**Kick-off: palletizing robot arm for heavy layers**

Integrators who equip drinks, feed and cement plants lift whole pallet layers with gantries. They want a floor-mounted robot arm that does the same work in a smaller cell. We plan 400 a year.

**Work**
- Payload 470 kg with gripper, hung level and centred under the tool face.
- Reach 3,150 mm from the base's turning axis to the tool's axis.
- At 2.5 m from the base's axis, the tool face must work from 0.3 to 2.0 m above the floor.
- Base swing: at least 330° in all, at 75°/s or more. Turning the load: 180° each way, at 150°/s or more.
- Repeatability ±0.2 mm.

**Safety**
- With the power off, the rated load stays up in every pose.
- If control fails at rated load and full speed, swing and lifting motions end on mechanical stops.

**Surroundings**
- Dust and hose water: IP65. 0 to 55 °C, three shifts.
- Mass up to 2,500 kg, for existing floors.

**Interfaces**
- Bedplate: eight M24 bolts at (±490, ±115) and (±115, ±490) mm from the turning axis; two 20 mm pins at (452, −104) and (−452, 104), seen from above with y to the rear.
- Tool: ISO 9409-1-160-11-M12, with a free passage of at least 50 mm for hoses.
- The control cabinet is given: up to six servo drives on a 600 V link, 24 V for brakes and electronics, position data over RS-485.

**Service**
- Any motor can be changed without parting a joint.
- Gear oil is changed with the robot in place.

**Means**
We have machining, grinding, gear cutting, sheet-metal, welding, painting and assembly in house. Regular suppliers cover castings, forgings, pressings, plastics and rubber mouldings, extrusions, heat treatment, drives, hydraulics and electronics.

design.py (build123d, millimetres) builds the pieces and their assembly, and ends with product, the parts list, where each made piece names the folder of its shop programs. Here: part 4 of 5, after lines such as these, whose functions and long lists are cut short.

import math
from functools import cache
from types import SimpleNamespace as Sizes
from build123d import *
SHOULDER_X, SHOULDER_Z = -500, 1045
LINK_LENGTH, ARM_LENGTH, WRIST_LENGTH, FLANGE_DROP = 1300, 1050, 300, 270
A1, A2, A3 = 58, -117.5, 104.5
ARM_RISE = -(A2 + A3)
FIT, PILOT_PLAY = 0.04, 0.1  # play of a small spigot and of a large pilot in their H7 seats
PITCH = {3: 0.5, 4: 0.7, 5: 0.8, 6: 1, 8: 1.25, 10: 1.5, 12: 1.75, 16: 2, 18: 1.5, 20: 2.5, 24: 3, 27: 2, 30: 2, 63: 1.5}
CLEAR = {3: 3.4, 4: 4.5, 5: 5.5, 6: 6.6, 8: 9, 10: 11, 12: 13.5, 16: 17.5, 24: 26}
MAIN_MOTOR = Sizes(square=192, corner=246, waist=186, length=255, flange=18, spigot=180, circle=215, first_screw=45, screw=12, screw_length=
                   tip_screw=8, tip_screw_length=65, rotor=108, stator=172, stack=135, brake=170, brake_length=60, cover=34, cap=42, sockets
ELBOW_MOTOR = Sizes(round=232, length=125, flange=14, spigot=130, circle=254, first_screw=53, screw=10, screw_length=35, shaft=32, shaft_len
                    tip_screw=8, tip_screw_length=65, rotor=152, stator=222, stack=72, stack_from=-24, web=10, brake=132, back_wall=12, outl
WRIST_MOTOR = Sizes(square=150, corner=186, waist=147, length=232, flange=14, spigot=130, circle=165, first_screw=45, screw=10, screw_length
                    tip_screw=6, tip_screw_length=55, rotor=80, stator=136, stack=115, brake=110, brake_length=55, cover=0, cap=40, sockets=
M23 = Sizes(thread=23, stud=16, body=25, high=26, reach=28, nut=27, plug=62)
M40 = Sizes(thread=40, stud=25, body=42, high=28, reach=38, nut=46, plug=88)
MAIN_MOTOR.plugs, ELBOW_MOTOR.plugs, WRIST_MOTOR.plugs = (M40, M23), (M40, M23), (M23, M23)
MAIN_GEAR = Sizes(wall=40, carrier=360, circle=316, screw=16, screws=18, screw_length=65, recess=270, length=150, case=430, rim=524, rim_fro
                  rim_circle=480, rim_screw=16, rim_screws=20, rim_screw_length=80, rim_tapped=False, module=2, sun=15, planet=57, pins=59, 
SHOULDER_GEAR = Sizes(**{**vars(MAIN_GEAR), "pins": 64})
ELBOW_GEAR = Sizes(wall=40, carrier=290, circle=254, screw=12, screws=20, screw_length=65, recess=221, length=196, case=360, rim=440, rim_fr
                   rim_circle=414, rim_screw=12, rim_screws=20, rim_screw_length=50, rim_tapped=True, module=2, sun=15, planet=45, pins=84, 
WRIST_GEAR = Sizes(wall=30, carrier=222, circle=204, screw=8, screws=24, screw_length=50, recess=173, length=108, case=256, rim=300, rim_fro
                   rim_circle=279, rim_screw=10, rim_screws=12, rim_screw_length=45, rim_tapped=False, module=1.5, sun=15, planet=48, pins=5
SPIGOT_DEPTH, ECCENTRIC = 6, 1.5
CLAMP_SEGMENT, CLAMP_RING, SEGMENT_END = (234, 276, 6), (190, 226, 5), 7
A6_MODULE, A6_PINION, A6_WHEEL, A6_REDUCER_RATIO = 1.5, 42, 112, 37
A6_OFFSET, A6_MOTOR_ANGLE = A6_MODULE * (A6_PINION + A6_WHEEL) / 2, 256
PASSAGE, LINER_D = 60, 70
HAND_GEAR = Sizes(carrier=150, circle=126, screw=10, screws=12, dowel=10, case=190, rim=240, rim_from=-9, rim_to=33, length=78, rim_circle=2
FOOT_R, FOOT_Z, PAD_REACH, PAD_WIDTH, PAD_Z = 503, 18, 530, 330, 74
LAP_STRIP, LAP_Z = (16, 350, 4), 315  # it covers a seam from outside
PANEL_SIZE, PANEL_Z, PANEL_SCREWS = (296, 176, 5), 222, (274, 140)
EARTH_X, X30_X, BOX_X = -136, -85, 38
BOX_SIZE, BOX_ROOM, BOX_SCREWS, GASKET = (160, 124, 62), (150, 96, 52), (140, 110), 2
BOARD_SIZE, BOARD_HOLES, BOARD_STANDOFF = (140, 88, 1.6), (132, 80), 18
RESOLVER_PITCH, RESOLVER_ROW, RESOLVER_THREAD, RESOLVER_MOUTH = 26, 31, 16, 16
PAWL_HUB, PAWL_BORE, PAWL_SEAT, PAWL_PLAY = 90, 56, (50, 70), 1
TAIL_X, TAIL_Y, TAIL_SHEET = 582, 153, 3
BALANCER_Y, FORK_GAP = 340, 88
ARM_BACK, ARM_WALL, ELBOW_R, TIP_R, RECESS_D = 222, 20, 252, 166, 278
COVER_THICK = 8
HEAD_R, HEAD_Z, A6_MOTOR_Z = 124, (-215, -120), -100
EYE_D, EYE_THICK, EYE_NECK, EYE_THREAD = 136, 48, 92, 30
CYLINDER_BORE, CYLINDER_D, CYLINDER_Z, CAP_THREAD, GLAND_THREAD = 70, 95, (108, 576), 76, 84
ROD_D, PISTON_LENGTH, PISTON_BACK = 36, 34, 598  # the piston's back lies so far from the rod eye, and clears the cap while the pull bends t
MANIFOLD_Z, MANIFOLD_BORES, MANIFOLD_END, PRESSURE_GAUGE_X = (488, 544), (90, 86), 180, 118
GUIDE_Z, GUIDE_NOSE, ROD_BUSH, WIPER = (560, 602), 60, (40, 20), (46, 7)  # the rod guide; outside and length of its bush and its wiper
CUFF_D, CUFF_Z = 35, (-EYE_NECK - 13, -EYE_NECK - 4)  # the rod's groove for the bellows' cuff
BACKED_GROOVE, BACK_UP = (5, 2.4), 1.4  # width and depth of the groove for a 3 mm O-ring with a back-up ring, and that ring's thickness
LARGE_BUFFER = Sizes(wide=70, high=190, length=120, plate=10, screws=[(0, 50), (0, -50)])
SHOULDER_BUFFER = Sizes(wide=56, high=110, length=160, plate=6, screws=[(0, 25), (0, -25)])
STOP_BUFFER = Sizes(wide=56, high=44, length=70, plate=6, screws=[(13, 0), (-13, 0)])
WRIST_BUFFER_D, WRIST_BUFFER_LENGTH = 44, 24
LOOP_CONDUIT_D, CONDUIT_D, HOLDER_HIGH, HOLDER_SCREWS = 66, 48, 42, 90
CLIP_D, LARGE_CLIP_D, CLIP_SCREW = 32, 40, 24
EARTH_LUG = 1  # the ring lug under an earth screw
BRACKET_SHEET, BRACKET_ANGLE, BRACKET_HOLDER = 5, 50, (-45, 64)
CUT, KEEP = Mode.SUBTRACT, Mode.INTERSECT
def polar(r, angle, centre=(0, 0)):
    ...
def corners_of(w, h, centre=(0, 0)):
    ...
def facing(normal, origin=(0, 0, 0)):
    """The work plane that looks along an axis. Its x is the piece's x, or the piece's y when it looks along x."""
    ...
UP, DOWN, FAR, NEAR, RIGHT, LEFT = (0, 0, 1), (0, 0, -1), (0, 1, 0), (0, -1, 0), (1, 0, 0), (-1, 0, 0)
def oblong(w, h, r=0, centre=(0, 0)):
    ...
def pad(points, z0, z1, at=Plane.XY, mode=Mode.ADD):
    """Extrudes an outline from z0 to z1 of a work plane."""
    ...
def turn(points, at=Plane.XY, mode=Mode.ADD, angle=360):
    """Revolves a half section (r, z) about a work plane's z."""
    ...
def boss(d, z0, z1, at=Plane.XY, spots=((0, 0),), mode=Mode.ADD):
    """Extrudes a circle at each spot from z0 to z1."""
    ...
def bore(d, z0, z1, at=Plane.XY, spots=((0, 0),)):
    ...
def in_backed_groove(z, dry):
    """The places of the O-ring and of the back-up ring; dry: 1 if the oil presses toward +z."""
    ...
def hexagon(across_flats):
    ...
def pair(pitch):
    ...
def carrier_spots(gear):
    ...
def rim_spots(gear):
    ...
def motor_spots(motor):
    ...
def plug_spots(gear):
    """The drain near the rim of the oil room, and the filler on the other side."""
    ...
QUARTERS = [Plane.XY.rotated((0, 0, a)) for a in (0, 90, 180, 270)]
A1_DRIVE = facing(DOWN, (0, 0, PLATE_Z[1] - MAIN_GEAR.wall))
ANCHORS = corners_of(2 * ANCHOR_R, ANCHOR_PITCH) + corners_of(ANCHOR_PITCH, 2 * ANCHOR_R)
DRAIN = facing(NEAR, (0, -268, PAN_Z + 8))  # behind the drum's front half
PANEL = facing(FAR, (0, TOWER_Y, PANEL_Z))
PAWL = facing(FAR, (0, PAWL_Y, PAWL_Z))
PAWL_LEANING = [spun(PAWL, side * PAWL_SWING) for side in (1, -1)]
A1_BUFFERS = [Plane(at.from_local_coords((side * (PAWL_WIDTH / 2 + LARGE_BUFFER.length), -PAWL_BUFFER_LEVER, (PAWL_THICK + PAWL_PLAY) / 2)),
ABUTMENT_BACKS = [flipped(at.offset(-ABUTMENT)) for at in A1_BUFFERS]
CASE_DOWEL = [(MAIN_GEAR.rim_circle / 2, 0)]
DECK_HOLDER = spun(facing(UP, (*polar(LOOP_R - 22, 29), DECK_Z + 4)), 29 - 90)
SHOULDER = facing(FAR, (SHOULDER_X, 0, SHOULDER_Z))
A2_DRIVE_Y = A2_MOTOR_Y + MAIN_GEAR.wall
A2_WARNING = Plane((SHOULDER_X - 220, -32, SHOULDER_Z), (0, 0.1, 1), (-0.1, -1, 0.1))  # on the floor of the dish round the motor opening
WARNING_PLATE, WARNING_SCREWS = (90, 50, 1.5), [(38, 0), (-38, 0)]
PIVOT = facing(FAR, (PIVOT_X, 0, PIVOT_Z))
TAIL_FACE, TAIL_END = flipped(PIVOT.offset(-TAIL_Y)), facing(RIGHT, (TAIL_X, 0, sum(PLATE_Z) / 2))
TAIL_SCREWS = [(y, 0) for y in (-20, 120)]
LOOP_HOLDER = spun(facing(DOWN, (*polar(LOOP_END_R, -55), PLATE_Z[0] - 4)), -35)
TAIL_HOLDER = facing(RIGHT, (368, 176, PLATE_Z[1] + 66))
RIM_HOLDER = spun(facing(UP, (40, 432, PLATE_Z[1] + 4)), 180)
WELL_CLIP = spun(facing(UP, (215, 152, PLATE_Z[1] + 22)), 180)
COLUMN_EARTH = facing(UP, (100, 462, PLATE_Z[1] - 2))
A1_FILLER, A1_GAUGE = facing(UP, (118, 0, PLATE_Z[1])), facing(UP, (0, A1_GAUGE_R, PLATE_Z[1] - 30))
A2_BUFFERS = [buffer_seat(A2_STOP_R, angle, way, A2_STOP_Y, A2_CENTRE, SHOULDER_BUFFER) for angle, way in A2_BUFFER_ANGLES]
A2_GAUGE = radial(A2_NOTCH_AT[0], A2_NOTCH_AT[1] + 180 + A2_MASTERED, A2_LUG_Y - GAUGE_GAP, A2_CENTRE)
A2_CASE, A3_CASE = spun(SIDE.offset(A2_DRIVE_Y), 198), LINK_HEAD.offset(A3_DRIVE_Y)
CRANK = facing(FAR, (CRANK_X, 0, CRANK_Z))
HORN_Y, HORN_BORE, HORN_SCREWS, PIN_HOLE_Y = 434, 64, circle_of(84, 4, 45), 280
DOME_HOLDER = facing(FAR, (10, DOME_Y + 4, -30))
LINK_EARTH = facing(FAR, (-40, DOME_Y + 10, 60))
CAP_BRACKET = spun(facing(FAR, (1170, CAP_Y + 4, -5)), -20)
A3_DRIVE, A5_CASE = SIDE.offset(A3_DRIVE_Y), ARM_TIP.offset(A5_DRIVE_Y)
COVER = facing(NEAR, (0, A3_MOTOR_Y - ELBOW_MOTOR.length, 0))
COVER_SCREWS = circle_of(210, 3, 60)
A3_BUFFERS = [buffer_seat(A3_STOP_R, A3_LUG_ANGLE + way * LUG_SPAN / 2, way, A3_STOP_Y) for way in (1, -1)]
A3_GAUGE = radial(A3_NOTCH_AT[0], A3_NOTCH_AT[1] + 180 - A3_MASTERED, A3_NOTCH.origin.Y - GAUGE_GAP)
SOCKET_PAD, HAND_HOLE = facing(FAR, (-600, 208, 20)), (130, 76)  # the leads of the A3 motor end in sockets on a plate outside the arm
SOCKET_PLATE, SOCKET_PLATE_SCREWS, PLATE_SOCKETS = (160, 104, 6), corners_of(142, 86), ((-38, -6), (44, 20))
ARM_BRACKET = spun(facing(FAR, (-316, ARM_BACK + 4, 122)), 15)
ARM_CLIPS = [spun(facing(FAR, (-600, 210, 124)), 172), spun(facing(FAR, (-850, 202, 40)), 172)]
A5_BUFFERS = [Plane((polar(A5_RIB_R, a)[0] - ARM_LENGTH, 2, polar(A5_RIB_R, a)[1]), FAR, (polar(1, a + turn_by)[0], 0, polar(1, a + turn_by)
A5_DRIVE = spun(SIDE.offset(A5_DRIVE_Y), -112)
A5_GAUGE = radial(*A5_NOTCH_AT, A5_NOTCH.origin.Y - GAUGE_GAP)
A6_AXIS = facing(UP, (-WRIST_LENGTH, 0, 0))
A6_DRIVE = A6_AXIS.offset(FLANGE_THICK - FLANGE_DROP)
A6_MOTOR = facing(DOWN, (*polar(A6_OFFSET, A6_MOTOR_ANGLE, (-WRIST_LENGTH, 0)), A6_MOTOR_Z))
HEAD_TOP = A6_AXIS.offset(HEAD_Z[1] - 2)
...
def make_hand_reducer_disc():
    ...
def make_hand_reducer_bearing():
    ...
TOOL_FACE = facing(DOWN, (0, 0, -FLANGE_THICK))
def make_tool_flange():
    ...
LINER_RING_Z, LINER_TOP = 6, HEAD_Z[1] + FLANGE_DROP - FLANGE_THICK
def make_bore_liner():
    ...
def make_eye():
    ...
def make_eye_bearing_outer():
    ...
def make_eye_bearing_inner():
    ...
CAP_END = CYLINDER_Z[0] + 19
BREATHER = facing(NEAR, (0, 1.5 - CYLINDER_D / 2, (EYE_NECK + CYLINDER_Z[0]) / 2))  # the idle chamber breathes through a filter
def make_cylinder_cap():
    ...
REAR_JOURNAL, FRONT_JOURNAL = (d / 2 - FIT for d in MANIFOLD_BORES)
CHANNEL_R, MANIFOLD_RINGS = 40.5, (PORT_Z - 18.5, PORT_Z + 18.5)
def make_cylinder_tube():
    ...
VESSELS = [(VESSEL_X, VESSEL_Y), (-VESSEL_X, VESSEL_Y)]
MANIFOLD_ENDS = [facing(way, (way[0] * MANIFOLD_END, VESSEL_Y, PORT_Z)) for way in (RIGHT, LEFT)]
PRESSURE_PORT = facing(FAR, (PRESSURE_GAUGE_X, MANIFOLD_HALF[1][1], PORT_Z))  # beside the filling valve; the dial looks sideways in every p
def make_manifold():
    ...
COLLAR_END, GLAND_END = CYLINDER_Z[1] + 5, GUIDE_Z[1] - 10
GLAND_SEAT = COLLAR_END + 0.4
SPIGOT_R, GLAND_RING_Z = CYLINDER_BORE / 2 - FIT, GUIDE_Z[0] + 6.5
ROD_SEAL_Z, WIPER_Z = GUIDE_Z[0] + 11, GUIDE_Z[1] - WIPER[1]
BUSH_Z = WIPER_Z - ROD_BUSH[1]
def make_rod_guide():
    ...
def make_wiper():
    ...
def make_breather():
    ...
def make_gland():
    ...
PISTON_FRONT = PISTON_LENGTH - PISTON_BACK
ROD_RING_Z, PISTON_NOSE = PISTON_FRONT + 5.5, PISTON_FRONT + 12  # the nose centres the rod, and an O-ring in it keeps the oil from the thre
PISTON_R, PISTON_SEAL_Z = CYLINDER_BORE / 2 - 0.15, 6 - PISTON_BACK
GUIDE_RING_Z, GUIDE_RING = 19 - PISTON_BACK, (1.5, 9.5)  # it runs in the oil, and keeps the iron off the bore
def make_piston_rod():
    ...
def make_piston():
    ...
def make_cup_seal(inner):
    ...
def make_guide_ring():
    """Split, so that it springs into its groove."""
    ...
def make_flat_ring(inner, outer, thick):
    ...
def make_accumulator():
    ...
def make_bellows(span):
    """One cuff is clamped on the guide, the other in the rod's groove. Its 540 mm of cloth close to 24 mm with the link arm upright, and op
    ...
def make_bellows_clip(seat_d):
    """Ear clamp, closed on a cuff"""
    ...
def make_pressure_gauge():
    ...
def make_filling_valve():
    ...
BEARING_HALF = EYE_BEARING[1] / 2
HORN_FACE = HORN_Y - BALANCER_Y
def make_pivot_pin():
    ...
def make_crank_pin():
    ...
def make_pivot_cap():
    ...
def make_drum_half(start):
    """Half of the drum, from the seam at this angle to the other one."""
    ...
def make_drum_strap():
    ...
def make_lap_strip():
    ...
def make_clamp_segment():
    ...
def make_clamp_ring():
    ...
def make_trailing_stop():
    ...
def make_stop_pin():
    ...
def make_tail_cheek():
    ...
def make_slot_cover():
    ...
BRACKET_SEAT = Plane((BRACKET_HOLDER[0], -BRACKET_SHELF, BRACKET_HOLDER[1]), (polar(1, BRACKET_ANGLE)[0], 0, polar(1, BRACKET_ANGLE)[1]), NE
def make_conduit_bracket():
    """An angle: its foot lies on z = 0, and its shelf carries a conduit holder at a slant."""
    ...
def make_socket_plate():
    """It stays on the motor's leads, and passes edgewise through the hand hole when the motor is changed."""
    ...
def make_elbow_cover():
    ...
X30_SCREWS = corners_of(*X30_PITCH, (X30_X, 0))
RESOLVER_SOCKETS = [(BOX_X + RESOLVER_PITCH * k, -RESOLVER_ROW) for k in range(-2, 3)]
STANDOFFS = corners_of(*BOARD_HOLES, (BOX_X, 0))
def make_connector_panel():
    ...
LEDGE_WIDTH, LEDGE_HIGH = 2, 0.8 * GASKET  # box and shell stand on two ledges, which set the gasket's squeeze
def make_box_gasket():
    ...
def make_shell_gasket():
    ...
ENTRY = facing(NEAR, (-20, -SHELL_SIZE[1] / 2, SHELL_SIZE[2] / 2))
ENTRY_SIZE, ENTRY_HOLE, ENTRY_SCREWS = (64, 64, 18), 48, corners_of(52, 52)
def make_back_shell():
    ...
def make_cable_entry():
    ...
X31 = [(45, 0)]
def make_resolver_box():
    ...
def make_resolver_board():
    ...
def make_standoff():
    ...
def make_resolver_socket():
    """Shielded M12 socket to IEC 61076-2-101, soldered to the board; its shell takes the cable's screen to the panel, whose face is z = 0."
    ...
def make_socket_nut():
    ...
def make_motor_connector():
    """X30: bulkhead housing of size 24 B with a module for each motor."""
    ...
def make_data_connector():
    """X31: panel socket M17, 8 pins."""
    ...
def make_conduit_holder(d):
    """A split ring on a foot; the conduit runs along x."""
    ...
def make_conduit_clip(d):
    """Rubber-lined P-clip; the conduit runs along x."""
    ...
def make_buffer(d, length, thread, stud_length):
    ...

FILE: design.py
def make_buffer_block(size):
    """The block is bonded to a steel plate. The large one's plate is tapped; on the others it takes the screws' heads."""
    with BuildPart() as buffer:
        pad(oblong(size.wide, size.high, 4), 0, size.length)
        if size is LARGE_BUFFER:
            bore(10, -1, size.plate + 4, spots=size.screws)
        else:
            bore(CLEAR[8], -1, size.plate, spots=size.screws)
            bore(14, size.plate, size.length, spots=size.screws)
    return buffer.part


def make_oil_plug():
    with BuildPart() as plug:
        turn([(0, -12), (8, -12), (9, -11), (9, 0), (11.5, 0), (11.5, 4), (0, 4)])
        pad(hexagon(8), -3.5, 5, mode=CUT)
    return plug.part


def make_gauge_cartridge():
    with BuildPart() as cartridge:
        turn([(0, -20.5), (2, -18.5), (2, -13), (6, -13), (6, 0), (8, 0), (8, 15, 2), (0, 15)])
        pad(hexagon(19), 0, 6)
    return cartridge.part


def make_warning_plate():
    """It tells what to do before the A2 motor is unscrewed."""
    with BuildPart() as plate:
        pad(oblong(*WARNING_PLATE[:2], 4), 0, WARNING_PLATE[2])
        bore(CLEAR[4], -1, WARNING_PLATE[2] + 1, spots=WARNING_SCREWS)
    return plate.part


def make_o_ring(inner, cord):
    with BuildPart() as o_ring:
        Torus((inner + cord) / 2, cord / 2)
    return o_ring.part


def make_dowel(d, length):
    with BuildPart() as dowel:
        turn([(0, 0), (0.4 * d, 0), (d / 2, 0.1 * d), (d / 2, length - 0.1 * d), (0.4 * d, length), (0, length)])
    return dowel.part


HEAD = {3: (5.5, 2.5), 4: (7, 3), 5: (8.5, 4), 6: (10, 5), 8: (13, 6), 10: (16, 8), 12: (18, 10), 16: (24, 14)}  # ISO 4762: head and key


def shank(d, length):
    return [(0, -length), (d / 2 - 0.4, -length), (d / 2, 0.4 - length)]


@cache
def make_cap_screw(d, length):
    head, key = HEAD[d]
    with BuildPart() as screw:
        turn([*shank(d, length), (d / 2, 0), (head / 2, 0), (head / 2, 0.9 * d), (head / 2 - 0.09 * d, d), (0, d)])
        pad(hexagon(key), 0.45 * d, d + 1, mode=CUT)
    return screw.part


def make_button_screw(d, length, key):
    r, high = 0.875 * d, 0.55 * d
    with BuildPart() as screw:
        turn([*shank(d, length), (d / 2, 0), (r, 0), [(r, 0.16 * high), (0.76 * r, 0.68 * high), (0.6 * key, high)], (0, high)])
        pad(hexagon(key), 0.34 * high, high + 1, mode=CUT)
    return screw.part


def make_lock_nut():
    with BuildPart() as nut:
        pad(hexagon(13), 0, 6.8)
        turn([(0, 6.8), (6.1, 6.8), (6.1, 9.2, 1), (0, 9.2)])
        bore(8, -1, 10)
    return nut.part


def make_countersunk_screw(d, length):
    with BuildPart() as screw:
        turn([*shank(d, length), (d / 2, -0.62 * d), (1.12 * d, 0), (0, 0)])
        pad(hexagon(0.6 * d), -0.44 * d, 1, mode=CUT)
    return screw.part


def make_anchor_bolt():
    with BuildPart() as bolt:
        pad(hexagon(36), 0, 15)
        turn([(0, 0), (22, 0), (22, 12), (17.5, 15), (0, 15)], mode=KEEP)
        boss(24, -PAD_Z - 6, 0)
    return bolt.part


BASE = Rot(0, 0, A1 - 90)
COLUMN = Location()
LINK = Pos(SHOULDER_X, 0, SHOULDER_Z) * Rot(0, -180 - A2, 0)
ARM = Pos((LINK * Pos(LINK_LENGTH, 0, 0)).position) * Rot(0, ARM_RISE, 0)
WRIST = Pos((ARM * Pos(-ARM_LENGTH, 0, 0)).position)
REAR_EYE, ROD_EYE = PIVOT.offset(BALANCER_Y).location, LINK * CRANK.offset(BALANCER_Y).location
BALANCER_SPAN = ROD_EYE.position - REAR_EYE.position
CYLINDER = Plane(REAR_EYE.position, Vector(FAR).cross(BALANCER_SPAN), BALANCER_SPAN).location
ROD = CYLINDER * Pos(0, 0, BALANCER_SPAN.length)
OVER = Rot(180, 0, 0)
# The counterbalance's four fixed seals: frame, groove, the way to the dry side, and the diameters of the journal and of its bore.
BACKED_RINGS = [(CYLINDER, GLAND_RING_Z, 1, 2 * SPIGOT_R, CYLINDER_BORE), (CYLINDER, MANIFOLD_RINGS[0], -1, 2 * REAR_JOURNAL, MANIFOLD_BORES[0]),
                (CYLINDER, MANIFOLD_RINGS[1], 1, 2 * FRONT_JOURNAL, MANIFOLD_BORES[1]), (ROD, ROD_RING_Z, -1, ROD_D, ROD_D)]
# A1, A2, A3 and A5 in turn: the carrier's frame, the case's frame and the reducer
CARRIERS = [A1_DRIVE.location, SHOULDER.offset(A2_DRIVE_Y).location, ARM * A3_DRIVE.location, WRIST * A5_DRIVE.location]
CASES = [BASE * A1_DRIVE.location, LINK * A2_CASE.location, LINK * A3_CASE.location, ARM * A5_CASE.location]
GEARS = [MAIN_GEAR, SHOULDER_GEAR, ELBOW_GEAR, WRIST_GEAR]
HAND = WRIST * A6_DRIVE.location
HAND_INPUT = HAND * Rot(0, 0, A6_MOTOR_ANGLE)
AXES = ["A1", "A2", "A3", "A5", "A6"]
MOTOR_SIZES = [MAIN_MOTOR, MAIN_MOTOR, ELBOW_MOTOR, WRIST_MOTOR, WRIST_MOTOR]
ROTORS = [*(at * Pos(0, 0, -gear.wall) for at, gear in zip(CARRIERS, GEARS)), WRIST * A6_MOTOR.location * Rot(0, 0, 180 - A6_MOTOR_ANGLE + 180 / A6_PINION)]
MOTORS = [ROTORS[0] * Rot(0, 0, -90), ROTORS[1] * Rot(0, 0, 90), ROTORS[2], ROTORS[3], WRIST * A6_MOTOR.location]
# The angled sockets of each axis, power first; each pair is turned by so much toward its cables.
SOCKET_TURNS = {0: 40, 1: -33, 2: -28, 3: -90, 4: 0}
SOCKETS = [at for k, by in SOCKET_TURNS.items() for at in
           ([ARM * SOCKET_PAD.location * Pos(*p, SOCKET_PLATE[2]) * Rot(0, 0, by) for p in PLATE_SOCKETS] if MOTOR_SIZES[k] is ELBOW_MOTOR else
            [MOTORS[k] * Plane((MOTOR_SIZES[k].square / 2, y, z), (0, *polar(1, 90 - by)), RIGHT).location for y, z in MOTOR_SIZES[k].sockets])]
PLUG_SIZES = [size for k in SOCKET_TURNS for size in MOTOR_SIZES[k].plugs]
PLUGS = [at * facing(RIGHT, (size.reach, 0, size.high)).location for at, size in zip(SOCKETS, PLUG_SIZES)]
BRACKETS = [LINK * CAP_BRACKET.location, ARM * ARM_BRACKET.location]
HOLDERS = [BASE * DECK_HOLDER.location, LOOP_HOLDER.location, TAIL_HOLDER.location, RIM_HOLDER.location, LINK * DOME_HOLDER.location, *(at * BRACKET_SEAT.location for at in BRACKETS)]
CLIPS = [WELL_CLIP.location, *(ARM * at.location for at in ARM_CLIPS), WRIST * WRIST_CLIP.location]
WALL = BASE * PANEL.location
BOX = WALL * Pos(BOX_X, 0, PANEL_SIZE[2] + LEDGE_HIGH)
SHELL = WALL * Pos(X30_X, 0, -LEDGE_HIGH) * OVER * Rot(0, 0, 90)
EARTHS = [WALL * Pos(EARTH_X, 0, PANEL_SIZE[2]), COLUMN_EARTH.offset(EARTH_LUG).location, LINK * LINK_EARTH.offset(EARTH_LUG).location]
DRUM_SEATS, STRAP_SEATS = ([BASE * on_drum(*p).location for p in screws] for screws in (DRUM_SCREWS, STRAP_SCREWS))
BOARD = WALL * Pos(BOX_X, 0, PANEL_SIZE[2] + BOARD_STANDOFF + BOARD_SIZE[2]) * OVER


def spots_on(at, spots, z=0.0, turned=Location()):
    return [at * Pos(x, y, z) * turned for x, y in spots]


def motor_bearings(k):
    return [MOTORS[k] * Pos(0, 0, z) for z in (-1, (FLAT_WEB if MOTOR_SIZES[k] is ELBOW_MOTOR else motor_zones(MOTOR_SIZES[k])[1]) - 2.1)]


def of_size(size, places):
    return [at for at, each in zip(places, PLUG_SIZES) if each is size]


def motor_screws(k):
    return spots_on(MOTORS[k], motor_spots(MOTOR_SIZES[k]), -MOTOR_SIZES[k].flange, OVER)


def main_bearings(k):
    _, wide, front, back = reducer_zones(GEARS[k])
    return [CASES[k] * Pos(0, 0, z) for z in (front - wide, back)]


def discs(k):
    _, _, front, back = reducer_zones(GEARS[k])
    return [CARRIERS[k] * Pos(ECCENTRIC, 0, front), CARRIERS[k] * Pos(-ECCENTRIC, 0, (front + back) / 2)]


def cranks(k):
    return spots_on(CARRIERS[k], crank_spots(GEARS[k]))


def carrier_screws(k, under=0):
    return spots_on(CARRIERS[k], carrier_spots(GEARS[k]), -GEARS[k].wall - under, OVER)


def rim_screws(k):
    return spots_on(CASES[k], rim_spots(GEARS[k]), GEARS[k].rim_from, OVER)


def make_reducer_seal(gear):
    return make_lip_seal(gear.carrier - FIT, gear.carrier + 2 * reducer_zones(gear)[0], 8)


def backed_o_ring(frame, z, dry, _, bore_d):
    return frame * in_backed_groove(z, dry)[0] * make_o_ring(bore_d - 5.5, 3)


def back_up_ring(frame, z, dry, journal, bore_d):
    return frame * in_backed_groove(z, dry)[1] * make_flat_ring(journal - 2 * BACKED_GROOVE[1], bore_d, BACK_UP)


def at_each(piece, places):
    return [place * piece for place in places]


if __name__ == "__main__":
    stop_buffers = [link * at.location for link, seats in ((BASE, A1_BUFFERS), (COLUMN, A2_BUFFERS), (ARM, A3_BUFFERS)) for at in seats]
    oil_plugs = [BASE * DRAIN.location, A1_FILLER.location, *(p for k in (1, 2, 3) for p in spots_on(CASES[k], plug_spots(GEARS[k]), GEARS[k].length + 22)), *spots_on(WRIST * HEAD_TOP.location, A6_FILLER),
                 WRIST * A6_DRAIN.location]
    cartridges = [link * at.location for link, at in ((COLUMN, A1_GAUGE), (COLUMN, A2_GAUGE), (ARM, A3_GAUGE), (WRIST, A5_GAUGE), (HAND, A6_GAUGE))]
    caps = [REAR_EYE * Pos(0, 0, BEARING_HALF), TAIL_FACE.offset(TAIL_SHEET).location]
    assembly = Compound(children=[
        BASE * make_base_frame(),  # Base frame-1
        COLUMN * make_rotating_column(),  # Rotating column-1
        LINK * make_link_arm(),  # Link arm-1
        ARM * make_arm(),  # Arm-1
        WRIST * make_wrist_frame(),  # Wrist frame-1
        HAND * make_tool_flange(),  # Tool flange-1
        HAND * make_bore_liner(),  # Bore liner-1
        BASE * make_drum_half(0),  # Rear drum half-1
        BASE * make_drum_half(180),  # Front drum half-1
        *at_each(make_drum_strap(), [BASE, BASE * Rot(0, 0, 180)]),  # Drum strap
        *at_each(make_lap_strip(), [BASE * on_drum(seam, LAP_Z).location for seam in (0, 180)]),  # Lap strip
        *at_each(make_clamp_segment(), [ROTORS[2] * at.offset(-CLAMP_SEGMENT[2]).location for at in QUARTERS]),  # Clamp segment
        ROTORS[3] * OVER * make_clamp_ring(),  # Clamp ring-1
        COLUMN * make_tail_cheek(),  # Tail cheek-1
        COLUMN * make_slot_cover(),  # Slot cover-1
        ARM * COVER.location * make_elbow_cover(),  # Elbow cover-1
        ARM * SOCKET_PAD.location * make_socket_plate(),  # Socket plate-1
        BASE * PAWL_LEANING[0].offset(PAWL_PLAY / 2).location * make_trailing_stop(),  # Trailing stop-1
        BASE * PAWL.location * make_stop_pin(),  # Stop pin-1
        *at_each(make_buffer_block(LARGE_BUFFER), stop_buffers[:2]),  # Large buffer
        *at_each(make_buffer_block(SHOULDER_BUFFER), stop_buffers[2:4]),  # Shoulder buffer
        *at_each(make_buffer_block(STOP_BUFFER), stop_buffers[4:]),  # Stop buffer
        *at_each(make_buffer(WRIST_BUFFER_D, WRIST_BUFFER_LENGTH, 8, 15), [ARM * at.location for at in A5_BUFFERS]),  # Wrist buffer
        *at_each(make_motor_case(MAIN_MOTOR), MOTORS[:2]),  # Main motor case
        *at_each(make_motor_stator(MAIN_MOTOR), MOTORS[:2]),  # Main motor stator
        *at_each(make_motor_rotor(MAIN_MOTOR), ROTORS[:2]),  # Main motor rotor
        *at_each(make_motor_bearing(MAIN_MOTOR), motor_bearings(0) + motor_bearings(1)),  # Main motor bearing
        *at_each(make_motor_seal(MAIN_MOTOR), MOTORS[:2]),  # Main motor seal
        *at_each(make_motor_brake(MAIN_MOTOR), MOTORS[:2]),  # Main motor brake
        *at_each(make_motor_resolver(MAIN_MOTOR), MOTORS[:2]),  # Main motor resolver
        MOTORS[2] * make_flat_motor_case(),  # Elbow motor case-1
        MOTORS[2] * make_flat_motor_stator(),  # Elbow motor stator-1
        ROTORS[2] * make_flat_motor_rotor(),  # Elbow motor rotor-1
        *at_each(make_motor_bearing(ELBOW_MOTOR), motor_bearings(2)),  # Elbow motor bearing
        MOTORS[2] * make_motor_seal(ELBOW_MOTOR),  # Elbow motor seal-1
        MOTORS[2] * make_flat_motor_brake(),  # Elbow motor brake-1
        MOTORS[2] * Pos(0, 0, FLAT_FLOOR) * make_flat_ring(ELBOW_MOTOR.shaft + 4, 2 * FLAT_RACE, FLAT_RESOLVER),  # Elbow motor resolver-1
        *at_each(make_motor_case(WRIST_MOTOR), MOTORS[3:]),  # Wrist motor case
        *at_each(make_motor_stator(WRIST_MOTOR), MOTORS[3:]),  # Wrist motor stator
        *at_each(make_motor_rotor(WRIST_MOTOR), ROTORS[3:]),  # Wrist motor rotor
        *at_each(make_motor_bearing(WRIST_MOTOR), motor_bearings(3) + motor_bearings(4)),  # Wrist motor bearing
        *at_each(make_motor_seal(WRIST_MOTOR), MOTORS[3:]),  # Wrist motor seal
        *at_each(make_motor_brake(WRIST_MOTOR), MOTORS[3:]),  # Wrist motor brake
        *at_each(make_motor_resolver(WRIST_MOTOR), MOTORS[3:]),  # Wrist motor resolver
        *at_each(make_motor_socket(M40), of_size(M40, SOCKETS)),  # Large angled socket
        *at_each(make_motor_plug(M40), of_size(M40, PLUGS)),  # Large cable plug
        *at_each(make_motor_socket(M23), of_size(M23, SOCKETS)),  # Angled socket
        *at_each(make_motor_plug(M23), of_size(M23, PLUGS)),  # Cable plug
        *at_each(make_pinion(MAIN_PINION), ROTORS[:3]),  # Main pinion
        ROTORS[3] * make_pinion(A5_PINION),  # A5 pinion-1
        ROTORS[4] * make_pinion(HAND_PINION),  # A6 pinion-1
        HAND_INPUT * Pos(0, 0, HAND_GEAR.wheel_from) * make_a6_wheel(),  # A6 gear-1
        CASES[0] * make_reducer_case(MAIN_GEAR),  # Main reducer case-1
        CARRIERS[0] * make_reducer_carrier(MAIN_GEAR),  # Main reducer carrier-1
        *at_each(make_reducer_crank(MAIN_GEAR), cranks(0)),  # Main reducer crank gear
        *at_each(make_reducer_disc(MAIN_GEAR), discs(0)),  # Main reducer disc
        *at_each(make_reducer_bearing(MAIN_GEAR), main_bearings(0)),  # Main reducer bearing
        CASES[0] * Pos(0, 0, 12) * make_reducer_seal(MAIN_GEAR),  # Main reducer seal-1
        CASES[1] * make_reducer_case(SHOULDER_GEAR),  # Shoulder reducer case-1
        CARRIERS[1] * make_reducer_carrier(SHOULDER_GEAR),  # Shoulder reducer carrier-1
        *at_each(make_reducer_crank(SHOULDER_GEAR), cranks(1)),  # Shoulder reducer crank gear
        *at_each(make_reducer_disc(SHOULDER_GEAR), discs(1)),  # Shoulder reducer disc
        *at_each(make_reducer_bearing(SHOULDER_GEAR), main_bearings(1)),  # Shoulder reducer bearing
        CASES[1] * Pos(0, 0, 12) * make_reducer_seal(SHOULDER_GEAR),  # Shoulder reducer seal-1
        CASES[2] * make_reducer_case(ELBOW_GEAR),  # Elbow reducer case-1
        CARRIERS[2] * make_reducer_carrier(ELBOW_GEAR),  # Elbow reducer carrier-1
        *at_each(make_reducer_crank(ELBOW_GEAR), cranks(2)),  # Elbow reducer crank gear
        *at_each(make_reducer_disc(ELBOW_GEAR), discs(2)),  # Elbow reducer disc
        *at_each(make_reducer_bearing(ELBOW_GEAR), main_bearings(2)),  # Elbow reducer bearing
        CASES[2] * Pos(0, 0, 12) * make_reducer_seal(ELBOW_GEAR),  # Elbow reducer seal-1
        CASES[3] * make_reducer_case(WRIST_GEAR),  # Wrist reducer case-1
        CARRIERS[3] * make_reducer_carrier(WRIST_GEAR),  # Wrist reducer carrier-1
        *at_each(make_reducer_crank(WRIST_GEAR), cranks(3)),  # Wrist reducer crank gear
        *at_each(make_reducer_disc(WRIST_GEAR), discs(3)),  # Wrist reducer disc
        *at_each(make_reducer_bearing(WRIST_GEAR), main_bearings(3)),  # Wrist reducer bearing
        CASES[3] * Pos(0, 0, 12) * make_reducer_seal(WRIST_GEAR),  # Wrist reducer seal-1
        HAND * make_hand_reducer_case(),  # Hollow reducer case-1
        HAND * make_hand_reducer_carrier(),  # Hollow reducer carrier-1
        HAND_INPUT * make_hand_reducer_sleeve(),  # Hollow reducer input shaft-1
        *at_each(make_hand_reducer_disc(), [HAND * Pos(0, 0, HAND_DISCS[0]), HAND * Pos(0, 0, HAND_DISCS[1]) * OVER]),  # Hollow reducer disc
        *at_each(make_hand_reducer_bearing(), [HAND * Pos(0, 0, z) for z in (HAND_DISCS[0] - 14, HAND_DISCS[1])]),  # Hollow reducer bearing
        HAND * Pos(0, 0, 3) * make_lip_seal(HAND_GEAR.carrier - FIT, HAND_RACE, 8),  # Hollow reducer seal-1
        WRIST * A6_AXIS.offset(HEAD_Z[0] + 89).location * OVER * make_lip_seal(LINER_D, 90.1, 10),  # Liner seal-1
        *at_each(make_o_ring(MAIN_MOTOR.spigot + 3, 2.5), [at * Pos(0, 0, -1) for at in MOTORS[:2]]),  # Large spigot O-ring
        *at_each(make_o_ring(WRIST_MOTOR.spigot + 3, 2.5), [at * Pos(0, 0, -1) for at in MOTORS[2:]]),  # Small spigot O-ring
        *at_each(make_o_ring(MAIN_GEAR.recess + 5, 3), [at * Pos(0, 0, 1.15) for at in CARRIERS[:2]]),  # Main face O-ring
        CARRIERS[2] * Pos(0, 0, 1.15) * make_o_ring(ELBOW_GEAR.recess + 5, 3),  # Elbow face O-ring-1
        CARRIERS[3] * Pos(0, 0, 1.15) * make_o_ring(WRIST_GEAR.recess + 5, 3),  # Wrist face O-ring-1
        *at_each(make_o_ring(MAIN_GEAR.case - 7, 4), [at * Pos(0, 0, MAIN_GEAR.rim_to + 10) for at in CASES[:2]]),  # Main case O-ring
        CASES[2] * Pos(0, 0, ELBOW_GEAR.rim_to + 10) * make_o_ring(ELBOW_GEAR.case - 7, 4),  # Elbow case O-ring-1
        CASES[3] * Pos(0, 0, WRIST_GEAR.rim_to + 10) * make_o_ring(WRIST_GEAR.case - 7, 4),  # Wrist case O-ring-1
        HAND * Pos(0, 0, HAND_GEAR.rim_to + 10) * make_o_ring(HAND_GEAR.case - 7, 4),  # Hollow case O-ring-1
        ARM * COVER.offset(4).location * make_o_ring(RECESS_D - 5.5, 3),  # Cover O-ring-1
        HAND * Pos(0, 0, LINER_RING_Z) * make_o_ring(LINER_D - 5.5, 3),  # Liner O-ring-1
        *at_each(make_oil_plug(), oil_plugs),  # Oil plug
        *at_each(make_gauge_cartridge(), cartridges),  # Gauge cartridge
        A2_WARNING.location * make_warning_plate(),  # Warning plate-1
        *at_each(make_cap_screw(4, 8), spots_on(A2_WARNING.location, WARNING_SCREWS, WARNING_PLATE[2])),  # Warning plate screw
        *at_each(make_eye(), [CYLINDER, ROD * Rot(0, 180, 0)]),  # Balancer eye
        *at_each(make_eye_bearing_outer(), [REAR_EYE, ROD_EYE]),  # Eye bearing outer ring
        *at_each(make_eye_bearing_inner(), [REAR_EYE, ROD_EYE]),  # Eye bearing inner ring
        CYLINDER * make_cylinder_cap(),  # Cylinder cap-1
        CYLINDER * make_cylinder_tube(),  # Cylinder tube-1
        CYLINDER * make_manifold(),  # Manifold-1
        CYLINDER * make_gland(),  # Gland nut-1
        ROD * make_piston_rod(),  # Piston rod-1
        ROD * make_piston(),  # Piston-1
        CYLINDER * make_rod_guide(),  # Rod guide-1
        ROD * Pos(0, 0, PISTON_SEAL_Z) * make_cup_seal(CYLINDER_BORE - 10),  # Piston seal-1
        ROD * Pos(0, 0, GUIDE_RING_Z) * make_guide_ring(),  # Guide ring-1
        CYLINDER * Pos(0, 0, ROD_SEAL_Z) * OVER * make_cup_seal(ROD_D),  # Rod seal-1
        CYLINDER * Pos(0, 0, BUSH_Z) * make_flat_ring(ROD_D + 0.06, ROD_BUSH[0] + 0.05, ROD_BUSH[1]),  # Rod bush-1
        CYLINDER * Pos(0, 0, WIPER_Z) * make_wiper(),  # Wiper-1
        backed_o_ring(*BACKED_RINGS[0]),  # Gland O-ring-1
        back_up_ring(*BACKED_RINGS[0]),  # Back-up ring-1
        backed_o_ring(*BACKED_RINGS[1]),  # Rear manifold O-ring-1
        back_up_ring(*BACKED_RINGS[1]),  # Rear manifold back-up ring-1
        backed_o_ring(*BACKED_RINGS[2]),  # Manifold O-ring-1
        back_up_ring(*BACKED_RINGS[2]),  # Manifold back-up ring-1
        backed_o_ring(*BACKED_RINGS[3]),  # Piston O-ring-1
        back_up_ring(*BACKED_RINGS[3]),  # Piston back-up ring-1
        CYLINDER * BREATHER.location * make_breather(),  # Breather-1
        *at_each(make_accumulator(), spots_on(CYLINDER, VESSELS)),  # Accumulator
        CYLINDER * make_bellows(BALANCER_SPAN.length),  # Bellows-1
        CYLINDER * Pos(0, 0, GLAND_END + 2) * make_bellows_clip(GUIDE_NOSE),  # Bellows clip-1
        ROD * Pos(0, 0, CUFF_Z[0] + 1.5) * make_bellows_clip(CUFF_D),  # Cuff clip-1
        CYLINDER * PRESSURE_PORT.location * make_pressure_gauge(),  # Pressure gauge-1
        CYLINDER * MANIFOLD_ENDS[1].location * make_oil_plug(),  # Gallery plug-1
        CYLINDER * MANIFOLD_ENDS[0].location * make_filling_valve(),  # Filling valve-1
        REAR_EYE * make_pivot_pin(),  # Pivot pin-1
        ROD_EYE * make_crank_pin(),  # Crank pin-1
        *at_each(make_pivot_cap(), caps),  # Pivot cap
        WALL * make_connector_panel(),  # Connector panel-1
        WALL * Pos(X30_X, 0, PANEL_SIZE[2]) * make_motor_connector(),  # Connector X30-1
        BOX * Pos(*X31[0], BOX_SIZE[2]) * make_data_connector(),  # Connector X31-1
        WALL * Pos(BOX_X, 0, PANEL_SIZE[2]) * make_box_gasket(),  # Box gasket-1
        BOX * make_resolver_box(),  # Converter box-1
        SHELL * make_back_shell(),  # Back shell-1
        SHELL * Pos(0, 0, -LEDGE_HIGH) * make_shell_gasket(),  # Shell gasket-1
        SHELL * ENTRY.location * make_cable_entry(),  # Cable entry-1
        BOARD * make_resolver_board(),  # Converter board-1
        *at_each(make_standoff(), spots_on(WALL, STANDOFFS, PANEL_SIZE[2])),  # Standoff
        *at_each(make_resolver_socket(), spots_on(WALL, RESOLVER_SOCKETS, PANEL_SIZE[2], OVER)),  # Resolver socket
        *at_each(make_socket_nut(), spots_on(WALL, RESOLVER_SOCKETS, 0, OVER)),  # Socket nut
        *at_each(make_conduit_bracket(), BRACKETS),  # Conduit bracket
        *at_each(make_conduit_holder(LOOP_CONDUIT_D), HOLDERS[:2]),  # Loop holder
        *at_each(make_conduit_holder(CONDUIT_D), HOLDERS[2:]),  # Conduit holder
        CLIPS[0] * make_conduit_clip(LARGE_CLIP_D),  # Large clip-1

        *at_each(make_conduit_clip(CLIP_D), CLIPS[1:]),  # Conduit clip
        *at_each(make_dowel(12, 30), [*(CARRIERS[k] * Pos(GEARS[k].circle / 2, 0, -15) for k in range(3)), *spots_on(CASES[0], CASE_DOWEL, MAIN_GEAR.rim_to - 15)]),  # Dowel
        CARRIERS[3] * Pos(WRIST_GEAR.circle / 2, 0, -15) * make_dowel(6, 30),  # Wrist dowel-1
        HAND * Pos(*FLANGE_DOWEL[0], -12) * make_dowel(HAND_GEAR.dowel, 24),  # Flange dowel-1
        *at_each(make_flat_ring(25, 52, 6), spots_on(BASE, ANCHORS, PAD_Z)),  # Anchor washer
        *at_each(make_anchor_bolt(), spots_on(BASE, ANCHORS, PAD_Z + 6)),  # Anchor bolt
        *at_each(make_cap_screw(16, MAIN_GEAR.screw_length), carrier_screws(0) + carrier_screws(1)),  # Main carrier screw
        *at_each(make_cap_screw(16, MAIN_GEAR.rim_screw_length), rim_screws(0) + rim_screws(1)),  # Main case screw
        *at_each(make_cap_screw(12, ELBOW_GEAR.screw_length), carrier_screws(2, CLAMP_SEGMENT[2])),  # Elbow carrier screw
        *at_each(make_cap_screw(12, ELBOW_GEAR.rim_screw_length), spots_on(LINK * A3_SCREW_FACE.location, rim_spots(ELBOW_GEAR))),  # Elbow case screw
        *at_each(make_cap_screw(8, WRIST_GEAR.screw_length), carrier_screws(3, CLAMP_RING[2])),  # Wrist carrier screw
        *at_each(make_cap_screw(10, WRIST_GEAR.rim_screw_length), rim_screws(3)),  # Wrist case screw
        *at_each(make_cap_screw(HAND_GEAR.screw, 25), spots_on(HAND * TOOL_FACE.location, carrier_spots(HAND_GEAR), -12)),  # Flange screw with thread lock
        *at_each(make_cap_screw(8, 60), spots_on(HAND, rim_spots(HAND_GEAR), HAND_GEAR.rim_from, OVER)),  # Hollow case screw
        *at_each(make_cap_screw(5, 22), spots_on(HAND_INPUT, WHEEL_SCREWS, HAND_GEAR.wheel_to)),  # Gear screw with thread lock
        *at_each(make_cap_screw(12, MAIN_MOTOR.screw_length), motor_screws(0) + motor_screws(1)),  # Main motor screw
        *at_each(make_cap_screw(10, ELBOW_MOTOR.screw_length), motor_screws(2)),  # Elbow motor screw
        *at_each(make_cap_screw(10, WRIST_MOTOR.screw_length), motor_screws(3) + motor_screws(4)),  # Wrist motor screw
        *at_each(make_cap_screw(8, MAIN_MOTOR.tip_screw_length), [at * Pos(0, 0, MAIN_PINION.z1) for at in ROTORS[:3]]),  # Main pinion screw with thread lock
        *at_each(make_cap_screw(6, WRIST_MOTOR.tip_screw_length), [ROTORS[3] * Pos(0, 0, A5_PINION.z1), ROTORS[4] * Pos(0, 0, HAND_PINION.z1)]),  # Wrist pinion screw with thread lock
        *at_each(make_cap_screw(8, 20), spots_on(ROD_EYE, HORN_SCREWS, HORN_FACE + 10)),  # Crank pin screw with thread lock
        *at_each(make_cap_screw(12, 35), [at * Pos(0, 0, 14) for at in caps]),  # Cap screw with thread lock
        *at_each(make_countersunk_screw(10, 50), [p for at in ABUTMENT_BACKS for p in spots_on(BASE * at.location, LARGE_BUFFER.screws, -0.2)]),  # Abutment screw with thread lock
        *at_each(make_cap_screw(8, 20), [p for at, size in zip(stop_buffers[2:], [SHOULDER_BUFFER] * 2 + [STOP_BUFFER] * 2) for p in spots_on(at, size.screws, size.plate)]),  # Buffer screw with thread lock
        *at_each(make_cap_screw(8, 20), [p for at in HOLDERS[:5] for p in spots_on(at, pair(HOLDER_SCREWS), 9)]),  # Holder screw
        *at_each(make_cap_screw(8, 25), [p for at in HOLDERS[5:] for p in spots_on(at, pair(HOLDER_SCREWS), 9)]),  # Holder bolt
        *at_each(make_lock_nut(), [p for at in HOLDERS[5:] for p in spots_on(at, pair(HOLDER_SCREWS), -BRACKET_SHEET, OVER)]),  # Holder nut
        *at_each(make_cap_screw(8, 16), EARTHS),  # Earth screw
        *at_each(make_cap_screw(8, 16), [p for at in BRACKETS for p in spots_on(at, BRACKET_SCREWS, BRACKET_SHEET)]),  # Bracket screw with thread lock
        *at_each(make_cap_screw(6, 12), [at * Pos(0, -CLIP_SCREW, 2.2) for at in CLIPS]),  # Clip screw
        *at_each(make_cap_screw(6, 16), spots_on(WALL, corners_of(*PANEL_SCREWS), PANEL_SIZE[2]) + spots_on(ARM * SOCKET_PAD.location, SOCKET_PLATE_SCREWS, SOCKET_PLATE[2])),  # Panel screw
        WRIST * NECK_SCREW.location * make_cap_screw(10, 16),  # Blanking screw-1
        *at_each(make_cap_screw(4, 25), spots_on(WALL, X30_SCREWS, PANEL_SIZE[2] + 4) + spots_on(SHELL * ENTRY.location, ENTRY_SCREWS, ENTRY_SIZE[2])),  # Connector screw
        *at_each(make_cap_screw(5, 70), spots_on(BOX, corners_of(*BOX_SCREWS), BOX_SIZE[2])),  # Box screw
        *at_each(make_cap_screw(3, 6), spots_on(BOARD, corners_of(*BOARD_HOLES), 0, OVER)),  # Board screw
        *at_each(make_button_screw(8, 16, 5), DRUM_SEATS + spots_on(TAIL_END.location, TAIL_SCREWS, TAIL_SHEET)),  # Sheet screw
        *at_each(make_button_screw(6, 8, 4), STRAP_SEATS),  # Strap screw with thread lock
        *at_each(make_countersunk_screw(5, 16), spots_on(ARM * COVER.location, COVER_SCREWS, COVER_THICK - 0.1)),  # Cover screw
    ])

    # ============================================================ pieces
    ORANGE, BLACK = "#f47b16 paint", "#1c1c1e paint"

    def made(name, material, finish, **more):
        return {name: {"folder": name.lower().replace(" ", "_"), "material": material, "finish": finish, **more}}

    def thread(d, z0, z1, male=False, spot=(0, 0), pitch=None):
        return {"male": male, "d": d, "pitch": pitch or PITCH.get(d, 2), "from": [*spot, z0], "to": [*spot, z1]}

    def bought(name, grams, material="steel", finish="steel", **more):
        return {"bought": name, "material": material, "finish": finish, "grams": grams, **more}

    def motor_pieces(family, motor, name, case, stator, rotor, bearing, brake, resolver, seal):
        if motor is ELBOW_MOTOR:
            taps = [thread(5, -motor.length, COVER_THREAD - motor.length, spot=(x, -y)) for x, y in COVER_SCREWS]
        else:
            taps = [{"male": False, "d": size.stud, "pitch": 1, "from": [motor.square / 2, y, z], "to": [motor.square / 2 - 6, y, z]} for size, (y, z) in zip(motor.plugs, motor.sockets)]
        return {f"{family} motor case": bought(name, case, "aluminium", "#2b2b2e paint", threads=taps),
                f"{family} motor stator": bought(name, stator, finish="copper"),
                f"{family} motor rotor": bought(name, rotor, threads=[thread(motor.tip_screw, motor.shaft_length, motor.shaft_length - 24)]),
                f"{family} motor bearing": bought(name, bearing), f"{family} motor brake": bought(name, brake, finish="blackened steel"), f"{family} motor resolver": bought(name, resolver, finish="brass"),
                f"{family} motor seal": bought(name, seal, "rubber FKM", "black rubber")}

    def reducer_pieces(family, gear, name, case, carrier, crank, disc, bearing, seal):
        rim = [thread(gear.rim_screw, gear.rim_to, gear.rim_from, spot=p) for p in rim_spots(gear) if gear.rim_tapped]
        return {f"{family} reducer case": bought(name, case, finish="blackened steel", threads=rim),
                f"{family} reducer carrier": bought(name, carrier, threads=[thread(gear.screw, 0, gear.screw_length - gear.wall + 4, spot=p) for p in carrier_spots(gear)]),
                f"{family} reducer crank gear": bought(name, crank, "case-hardened steel"), f"{family} reducer disc": bought(name, disc), f"{family} reducer bearing": bought(name, bearing),
                f"{family} reducer seal": bought(name, seal, "rubber FKM", "black rubber")}

    def reducer_rings(family, gear):
        return {f"{family} face O-ring": {"bought": f"ORING {gear.recess + 5}x3"}, f"{family} case O-ring": {"bought": f"ORING {gear.case - 7}x4"}}

    def plug_pieces(socket, plug, size, pitch, amps, grams):
        mouth = {"male": True, "d": size.thread, "pitch": pitch, "from": [size.reach, 0, size.high], "to": [size.reach - 10, 0, size.high]}
        return {socket: bought(f"M{size.thread} angled socket, rotatable, 630 V, {amps} A", grams[0], "zinc", BLACK, threads=[thread(size.stud, -5, 0, True, pitch=1), mouth]),
                plug: bought(f"M{size.thread} cable plug, keyed, 630 V, {amps} A", grams[1], "brass", "nickel", threads=[thread(size.thread, -10, 0, pitch=pitch)])}

    def cap_screw(d, length, finish="blackened steel"):
        return {"bought": f"ISO4762 M{d}x{length}", "finish": finish}

    hollow = "hollow cycloidal reducer, ratio 37, 1300 N m, 70 mm bore, with angular-contact main bearings"
    eye_bearing = "sealed full-complement cylindrical roller bearing SL04 5010, 50 x 80 x 40"
    # The iron is EN-GJS-500-7, the cast aluminium is aged to T6, and the 42CrMo4 is bought quenched and tempered. The O-rings of the counterbalance are NBR of 90 Shore A.
    pieces = {
        **made("Base frame", "ductile iron", ORANGE), **made("Rotating column", "ductile iron", ORANGE), **made("Link arm", "ductile iron", ORANGE),
        **made("Arm", "aluminium A356", ORANGE), **made("Wrist frame", "aluminium A356", ORANGE), **made("Elbow cover", "aluminium 6061-T6", ORANGE),
        **made("Tool flange", "alloy steel 42CrMo4", "steel"), **made("Bore liner", "steel C45", "steel"),
        **made("Rear drum half", "steel DC01", BLACK), **made("Front drum half", "steel DC01", BLACK), **made("Drum strap", "mild steel S235", "zinc steel"),
        **made("Lap strip", "mild steel S235", BLACK), **made("Tail cheek", "mild steel S235", ORANGE), **made("Slot cover", "mild steel S235", ORANGE), **made("Socket plate", "aluminium 6061-T6", ORANGE),
        **made("Trailing stop", "alloy steel 42CrMo4", "blackened steel"), **made("Stop pin", "alloy steel 42CrMo4", "steel"), **made("Conduit bracket", "mild steel S235", BLACK),
        **made("Clamp segment", "alloy steel 42CrMo4", "blackened steel"), **made("Clamp ring", "alloy steel 42CrMo4", ORANGE),
        **made("Main pinion", "case-hardening steel 16MnCr5", "steel"), **made("A5 pinion", "case-hardening steel 16MnCr5", "steel"),
        **made("A6 pinion", "case-hardening steel 16MnCr5", "steel"), **made("A6 gear", "case-hardening steel 16MnCr5", "steel"),
        **made("Balancer eye", "ductile iron", "zinc steel", threads=[thread(EYE_THREAD, EYE_NECK, EYE_NECK - 36)]),
        **made("Cylinder cap", "steel C45", BLACK, threads=[thread(EYE_THREAD, EYE_NECK - 32, EYE_NECK - 4, True), thread(CAP_THREAD, CAP_END, CAP_END - 16, True)]),
        **made("Cylinder tube", "structural steel S355", BLACK, threads=[thread(CAP_THREAD, CYLINDER_Z[0], CAP_END + 2), thread(GLAND_THREAD, CYLINDER_Z[1], MANIFOLD_Z[1] + 1, True)]),
        **made("Manifold", "structural steel S355", BLACK), **made("Gland nut", "ductile iron", BLACK, threads=[thread(GLAND_THREAD, MANIFOLD_Z[1], GLAND_SEAT - 2)]),
        **made("Rod guide", "ductile iron", "steel"),
        **made("Piston rod", "alloy steel 42CrMo4", "chrome", threads=[thread(EYE_THREAD, 1 - PISTON_BACK, PISTON_FRONT - 4, True), thread(EYE_THREAD, 32 - EYE_NECK, 4 - EYE_NECK, True)]),
        **made("Piston", "ductile iron", "steel", threads=[thread(EYE_THREAD, PISTON_FRONT, -PISTON_BACK)]),
        **made("Pivot pin", "alloy steel 42CrMo4", "steel"), **made("Crank pin", "alloy steel 42CrMo4", "blackened steel"), **made("Pivot cap", "steel C45", "blackened steel"),
        **made("Connector panel", "mild steel S235", "zinc steel"), **made("Converter box", "aluminium 6061-T6", BLACK), **made("Box gasket", "rubber NBR", "black rubber"),
        **made("Back shell", "aluminium 6061-T6", "aluminium"), **made("Shell gasket", "rubber NBR", "black rubber"), **made("Converter board", "FR4", "green"),
        **motor_pieces("Main", MAIN_MOTOR, "AC servo motor 48 N m, 3200 rpm, 600 V, with shaft seal, resolver and 24 V brake 120 N m", 9500, 14000, 10200, 210, 8000, 330, 7),
        **motor_pieces("Elbow", ELBOW_MOTOR, "flat AC servo motor 48 N m, 3200 rpm, 600 V, with shaft seal, resolver and 24 V brake 60 N m", 3600, 13200, 4200, 210, 5400, 250, 7),
        **motor_pieces("Wrist", WRIST_MOTOR, "AC servo motor 20 N m, 3000 rpm, 600 V, with shaft seal, resolver and 24 V brake 22 N m", 4400, 8000, 4900, 140, 2800, 270, 5),
        **reducer_pieces("Main", MAIN_GEAR, "two-stage cycloidal reducer, ratio 224, 10000 N m, with angular-contact main bearings", 51500, 62500, 2400, 18500, 4300, 140),
        **reducer_pieces("Shoulder", SHOULDER_GEAR, "two-stage cycloidal reducer, ratio 243, 10000 N m, with angular-contact main bearings", 51500, 62500, 2400, 18500, 4300, 140),
        **reducer_pieces("Elbow", ELBOW_GEAR, "two-stage cycloidal reducer, ratio 252, 9000 N m, with angular-contact main bearings", 40700, 44100, 2000, 22800, 3500, 110),
        **reducer_pieces("Wrist", WRIST_GEAR, "two-stage cycloidal reducer, ratio 160, 3000 N m, with angular-contact main bearings", 8100, 17200, 660, 3300, 660, 55),
        **reducer_rings("Main", MAIN_GEAR), **reducer_rings("Elbow", ELBOW_GEAR), **reducer_rings("Wrist", WRIST_GEAR),
        "Hollow reducer case": bought(hollow, 7900, finish=ORANGE, threads=[{"male": False, "d": 12, "pitch": PITCH[12], "from": list(A6_GAUGE.origin), "to": list(A6_GAUGE.offset(-20).origin)}]),
        "Hollow reducer disc": bought(hollow, 1400), "Hollow reducer bearing": bought(hollow, 500),
        "Hollow reducer carrier": bought(hollow, 4500, threads=[thread(HAND_GEAR.screw, 0, 19, spot=p) for p in carrier_spots(HAND_GEAR)]),
        "Hollow reducer input shaft": bought(hollow, 2000, threads=[thread(5, HAND_GEAR.wheel_from, HAND_GEAR.length + 1.5, spot=p) for p in WHEEL_SCREWS]),
        "Hollow reducer seal": bought(hollow, 50, "rubber FKM", "black rubber"), "Hollow case O-ring": {"bought": f"ORING {HAND_GEAR.case - 7}x4"},
        "Liner seal": bought("rotary shaft seal 70 x 90 x 10, type A, nbr", 40, "rubber NBR", "black rubber"),
        "Large spigot O-ring": {"bought": f"ORING {MAIN_MOTOR.spigot + 3}x2.5"}, "Small spigot O-ring": {"bought": f"ORING {WRIST_MOTOR.spigot + 3}x2.5"},
        "Cover O-ring": {"bought": f"ORING {RECESS_D - 5.5}x3"}, "Gland O-ring": {"bought": f"ORING {CYLINDER_BORE - 5.5}x3"},
        "Rear manifold O-ring": {"bought": f"ORING {MANIFOLD_BORES[0] - 5.5}x3"}, "Manifold O-ring": {"bought": f"ORING {MANIFOLD_BORES[1] - 5.5}x3"},
        **{name: bought(f"back-up ring {d - 5} x {d} x {BACK_UP}, nbr 90 Shore", 1, "rubber NBR", "black rubber")
           for name, (*_, d) in zip(("Back-up ring", "Rear manifold back-up ring", "Manifold back-up ring", "Piston back-up ring"), BACKED_RINGS)},
        "Guide ring": bought("split piston guide ring 67 x 70 x 9.5", 7, "POM", "black plastic", flexible=True),
        "Rod bush": bought("wrapped plain bush 36 x 40 x 20, bronze", 40, "bronze", "bronze"),
        "Wiper": bought("press-in rod wiper 36 x 46 x 7, polyurethane", 8, "polyurethane rubber", "blue"),
        "Breather": bought("breather filter M8, 3 micron, water-repellent membrane", 20, "brass", "nickel", threads=[thread(8, -7, 0, True)]),
        "Liner O-ring": {"bought": f"ORING {LINER_D - 5.5}x3"}, "Piston O-ring": {"bought": f"ORING {ROD_D - 5.5}x3"},
        "Piston seal": bought("hydraulic piston seal 60 x 70 x 7, polyurethane u-cup, 400 bar", 7, "polyurethane rubber", "blue"),
        "Rod seal": bought("hydraulic rod seal 36 x 46 x 7, polyurethane u-cup, 400 bar", 4, "polyurethane rubber", "blue"),
        "Eye bearing outer ring": bought(eye_bearing, 560), "Eye bearing inner ring": bought(eye_bearing, 200),
        "Accumulator": bought("diaphragm accumulator 350 bar, 5.7 l of nitrogen, 0.7 l working oil volume, port M27x2 with captive seal", 16000, finish=BLACK, threads=[thread(27, MANIFOLD_Z[0] + 16, MANIFOLD_Z[0], True)]),
        "Bellows": bought("rod bellows 36 x 82, 14 folds, 20 to 400 long, nbr-coated cloth, with two sieve vents", 90, "rubber NBR", "black rubber"),
        "Bellows clip": bought("hose clip, stepless ear clamp 68 x 7", 10, "stainless steel"), "Cuff clip": bought("hose clip, stepless ear clamp 42 x 7", 7, "stainless steel"),
        "Pressure gauge": bought("back-entry pressure gauge 40, 0 to 400 bar, M18x1.5 with captive seal", 110, threads=[thread(18, -12, 0, True)]),
        "Filling valve": bought("filling check valve with rupture disc, 350 bar, M18x1.5 with captive seal", 80, finish="zinc steel", threads=[thread(18, -12, 0, True)]),
        "Oil plug": bought("magnetic screw plug DIN908 M18x1.5 with captive seal", 32, finish="zinc steel", threads=[thread(18, -12, 0, True)]),
        "Gallery plug": bought("hydraulic screw plug M18x1.5 with captive seal, 400 bar", 32, finish="zinc steel", threads=[thread(18, -12, 0, True)]),
        "Gauge cartridge": bought("mastering gauge cartridge M12 with cap", 35, finish="zinc steel", threads=[thread(12, -13, 0, True)]),
        "Warning plate": bought("engraved warning plate 90 x 50 x 1.5: prop the links and let off the counterbalance's oil before this motor is removed", 18, "aluminium", "#f5c400 paint"),
        "Warning plate screw": cap_screw(4, 8),
        "Large buffer": bought("block buffer 190 x 70 x 120, polyurethane 95 Shore A on a tapped steel plate", 2850, "polyurethane", "black rubber",
                               threads=[thread(10, 0, LARGE_BUFFER.plate + 4, spot=p) for p in LARGE_BUFFER.screws]),
        "Shoulder buffer": bought("block buffer 110 x 56 x 160, polyurethane 95 Shore A on a steel plate", 1400, "polyurethane", "black rubber"),
        "Stop buffer": bought("block buffer 56 x 44 x 70, polyurethane on a steel plate", 290, "polyurethane", "black rubber"),
        "Wrist buffer": bought("stop buffer 44 x 24, polyurethane, stud M8", 70, "polyurethane", "black rubber", threads=[thread(8, -15, 0, True)]),
        **plug_pieces("Large angled socket", "Large cable plug", M40, 1.5, 70, (300, 380)), **plug_pieces("Angled socket", "Cable plug", M23, 1, 28, (90, 120)),
        "Connector X30": bought("heavy-duty bulkhead connector 24 B, five motor modules, 690 V, 40 A", 480, "aluminium", "grey paint"),
        "Cable entry": bought("split cable entry frame with gasket and grommets for five cables, IP66", 70, "PA6", "black plastic"),
        "Connector X31": bought("panel socket M17, 8 pins, with leads, 60 V, 3 A", 45, "brass", "nickel", threads=[thread(18, -10, 0, True)]),
        "Standoff": bought(f"hexagon standoff M3 x {BOARD_STANDOFF}, male and female, with thread sealant", 3, "brass", "brass", threads=[thread(3, -5, 0, True), thread(3, BOARD_STANDOFF, 2)]),
        "Resolver socket": bought("shielded M12 socket, 8 pins, for board and rear panel mounting, M16x1.5 with captive seal", 22, "brass", "nickel", threads=[thread(RESOLVER_THREAD, RESOLVER_MOUTH, 0, True, pitch=1.5)]),
        "Socket nut": bought("toothed EMC lock nut M16x1.5", 3, "brass", "nickel", threads=[thread(RESOLVER_THREAD, 0, 3, pitch=1.5)]),
        "Loop holder": bought(f"split conduit holder for {LOOP_CONDUIT_D} mm conduit", 80, "PA6", "black plastic"),
        "Conduit holder": bought(f"split conduit holder for {CONDUIT_D} mm conduit", 75, "PA6", "black plastic"),
        "Large clip": bought(f"P-clip {LARGE_CLIP_D} mm, rubber-lined steel, M6", 25, finish="zinc steel"),
        "Conduit clip": bought(f"P-clip {CLIP_D} mm, rubber-lined steel, M6", 20, finish="zinc steel"),
        "Dowel": {"bought": "ISO2338 12x30"}, "Wrist dowel": {"bought": "ISO2338 6x30"}, "Flange dowel": {"bought": f"ISO2338 {HAND_GEAR.dowel}x24"},
        "Anchor washer": bought("heavy washer 25 x 52 x 6", 77, finish="blackened steel"),
        "Anchor bolt": bought("hexagon anchor bolt M24, class 8.8", 530, finish="zinc steel", hosted=True, threads=[thread(24, 0, -PAD_Z - 6, True)]),
        "Main carrier screw": cap_screw(16, MAIN_GEAR.screw_length), "Main case screw": cap_screw(16, MAIN_GEAR.rim_screw_length, "zinc steel"),
        "Elbow carrier screw": cap_screw(12, ELBOW_GEAR.screw_length), "Elbow case screw": cap_screw(12, ELBOW_GEAR.rim_screw_length, ORANGE),
        "Wrist carrier screw": cap_screw(8, WRIST_GEAR.screw_length, ORANGE), "Wrist case screw": cap_screw(10, WRIST_GEAR.rim_screw_length),
        "Flange screw with thread lock": cap_screw(HAND_GEAR.screw, 25), "Hollow case screw": cap_screw(8, 60, ORANGE), "Buffer screw with thread lock": cap_screw(8, 20), "Gear screw with thread lock": cap_screw(5, 22),
        "Main motor screw": cap_screw(12, MAIN_MOTOR.screw_length, "zinc steel"), "Elbow motor screw": cap_screw(10, ELBOW_MOTOR.screw_length, "zinc steel"),
        "Wrist motor screw": cap_screw(10, WRIST_MOTOR.screw_length, "zinc steel"),
        "Main pinion screw with thread lock": cap_screw(8, MAIN_MOTOR.tip_screw_length), "Wrist pinion screw with thread lock": cap_screw(6, WRIST_MOTOR.tip_screw_length),
        "Crank pin screw with thread lock": cap_screw(8, 20), "Cap screw with thread lock": cap_screw(12, 35), "Holder screw": cap_screw(8, 20), "Bracket screw with thread lock": cap_screw(8, 16), "Clip screw": cap_screw(6, 12),
        "Holder bolt": cap_screw(8, 25), "Holder nut": {"bought": "ISO7040 M8", "finish": "zinc steel"}, "Earth screw": cap_screw(8, 16, "zinc steel"),
        "Strap screw with thread lock": {"bought": "ISO7380 M6x8", "finish": "blackened steel"}, "Abutment screw with thread lock": {"bought": "ISO10642 M10x50", "finish": "blackened steel"}, "Blanking screw": cap_screw(10, 16),
        "Panel screw": cap_screw(6, 16), "Connector screw": cap_screw(4, 25), "Box screw": cap_screw(5, 70), "Board screw": cap_screw(3, 6),
        "Sheet screw": {"bought": "ISO7380 M8x16", "finish": "zinc steel"}, "Cover screw": {"bought": "ISO10642 M5x16", "finish": ORANGE},
    }

    # ============================================================ bodies, joints and drives
    def copies(name, first, last=None):
        return [f"{name}-{n}" for n in range(first, (last or first) + 1)]

    def point(at, *local):
        return [round(v, 3) for v in (at * Pos(*local or (0, 0, 0))).position]

    def way(at, *local):
        return [round(v, 6) for v in (at * Pos(*local or UP)).position - at.position]

    FAMILIES = [("Main", 0), ("Main", 1), ("Elbow", 0), ("Wrist", 0), ("Wrist", 1)]
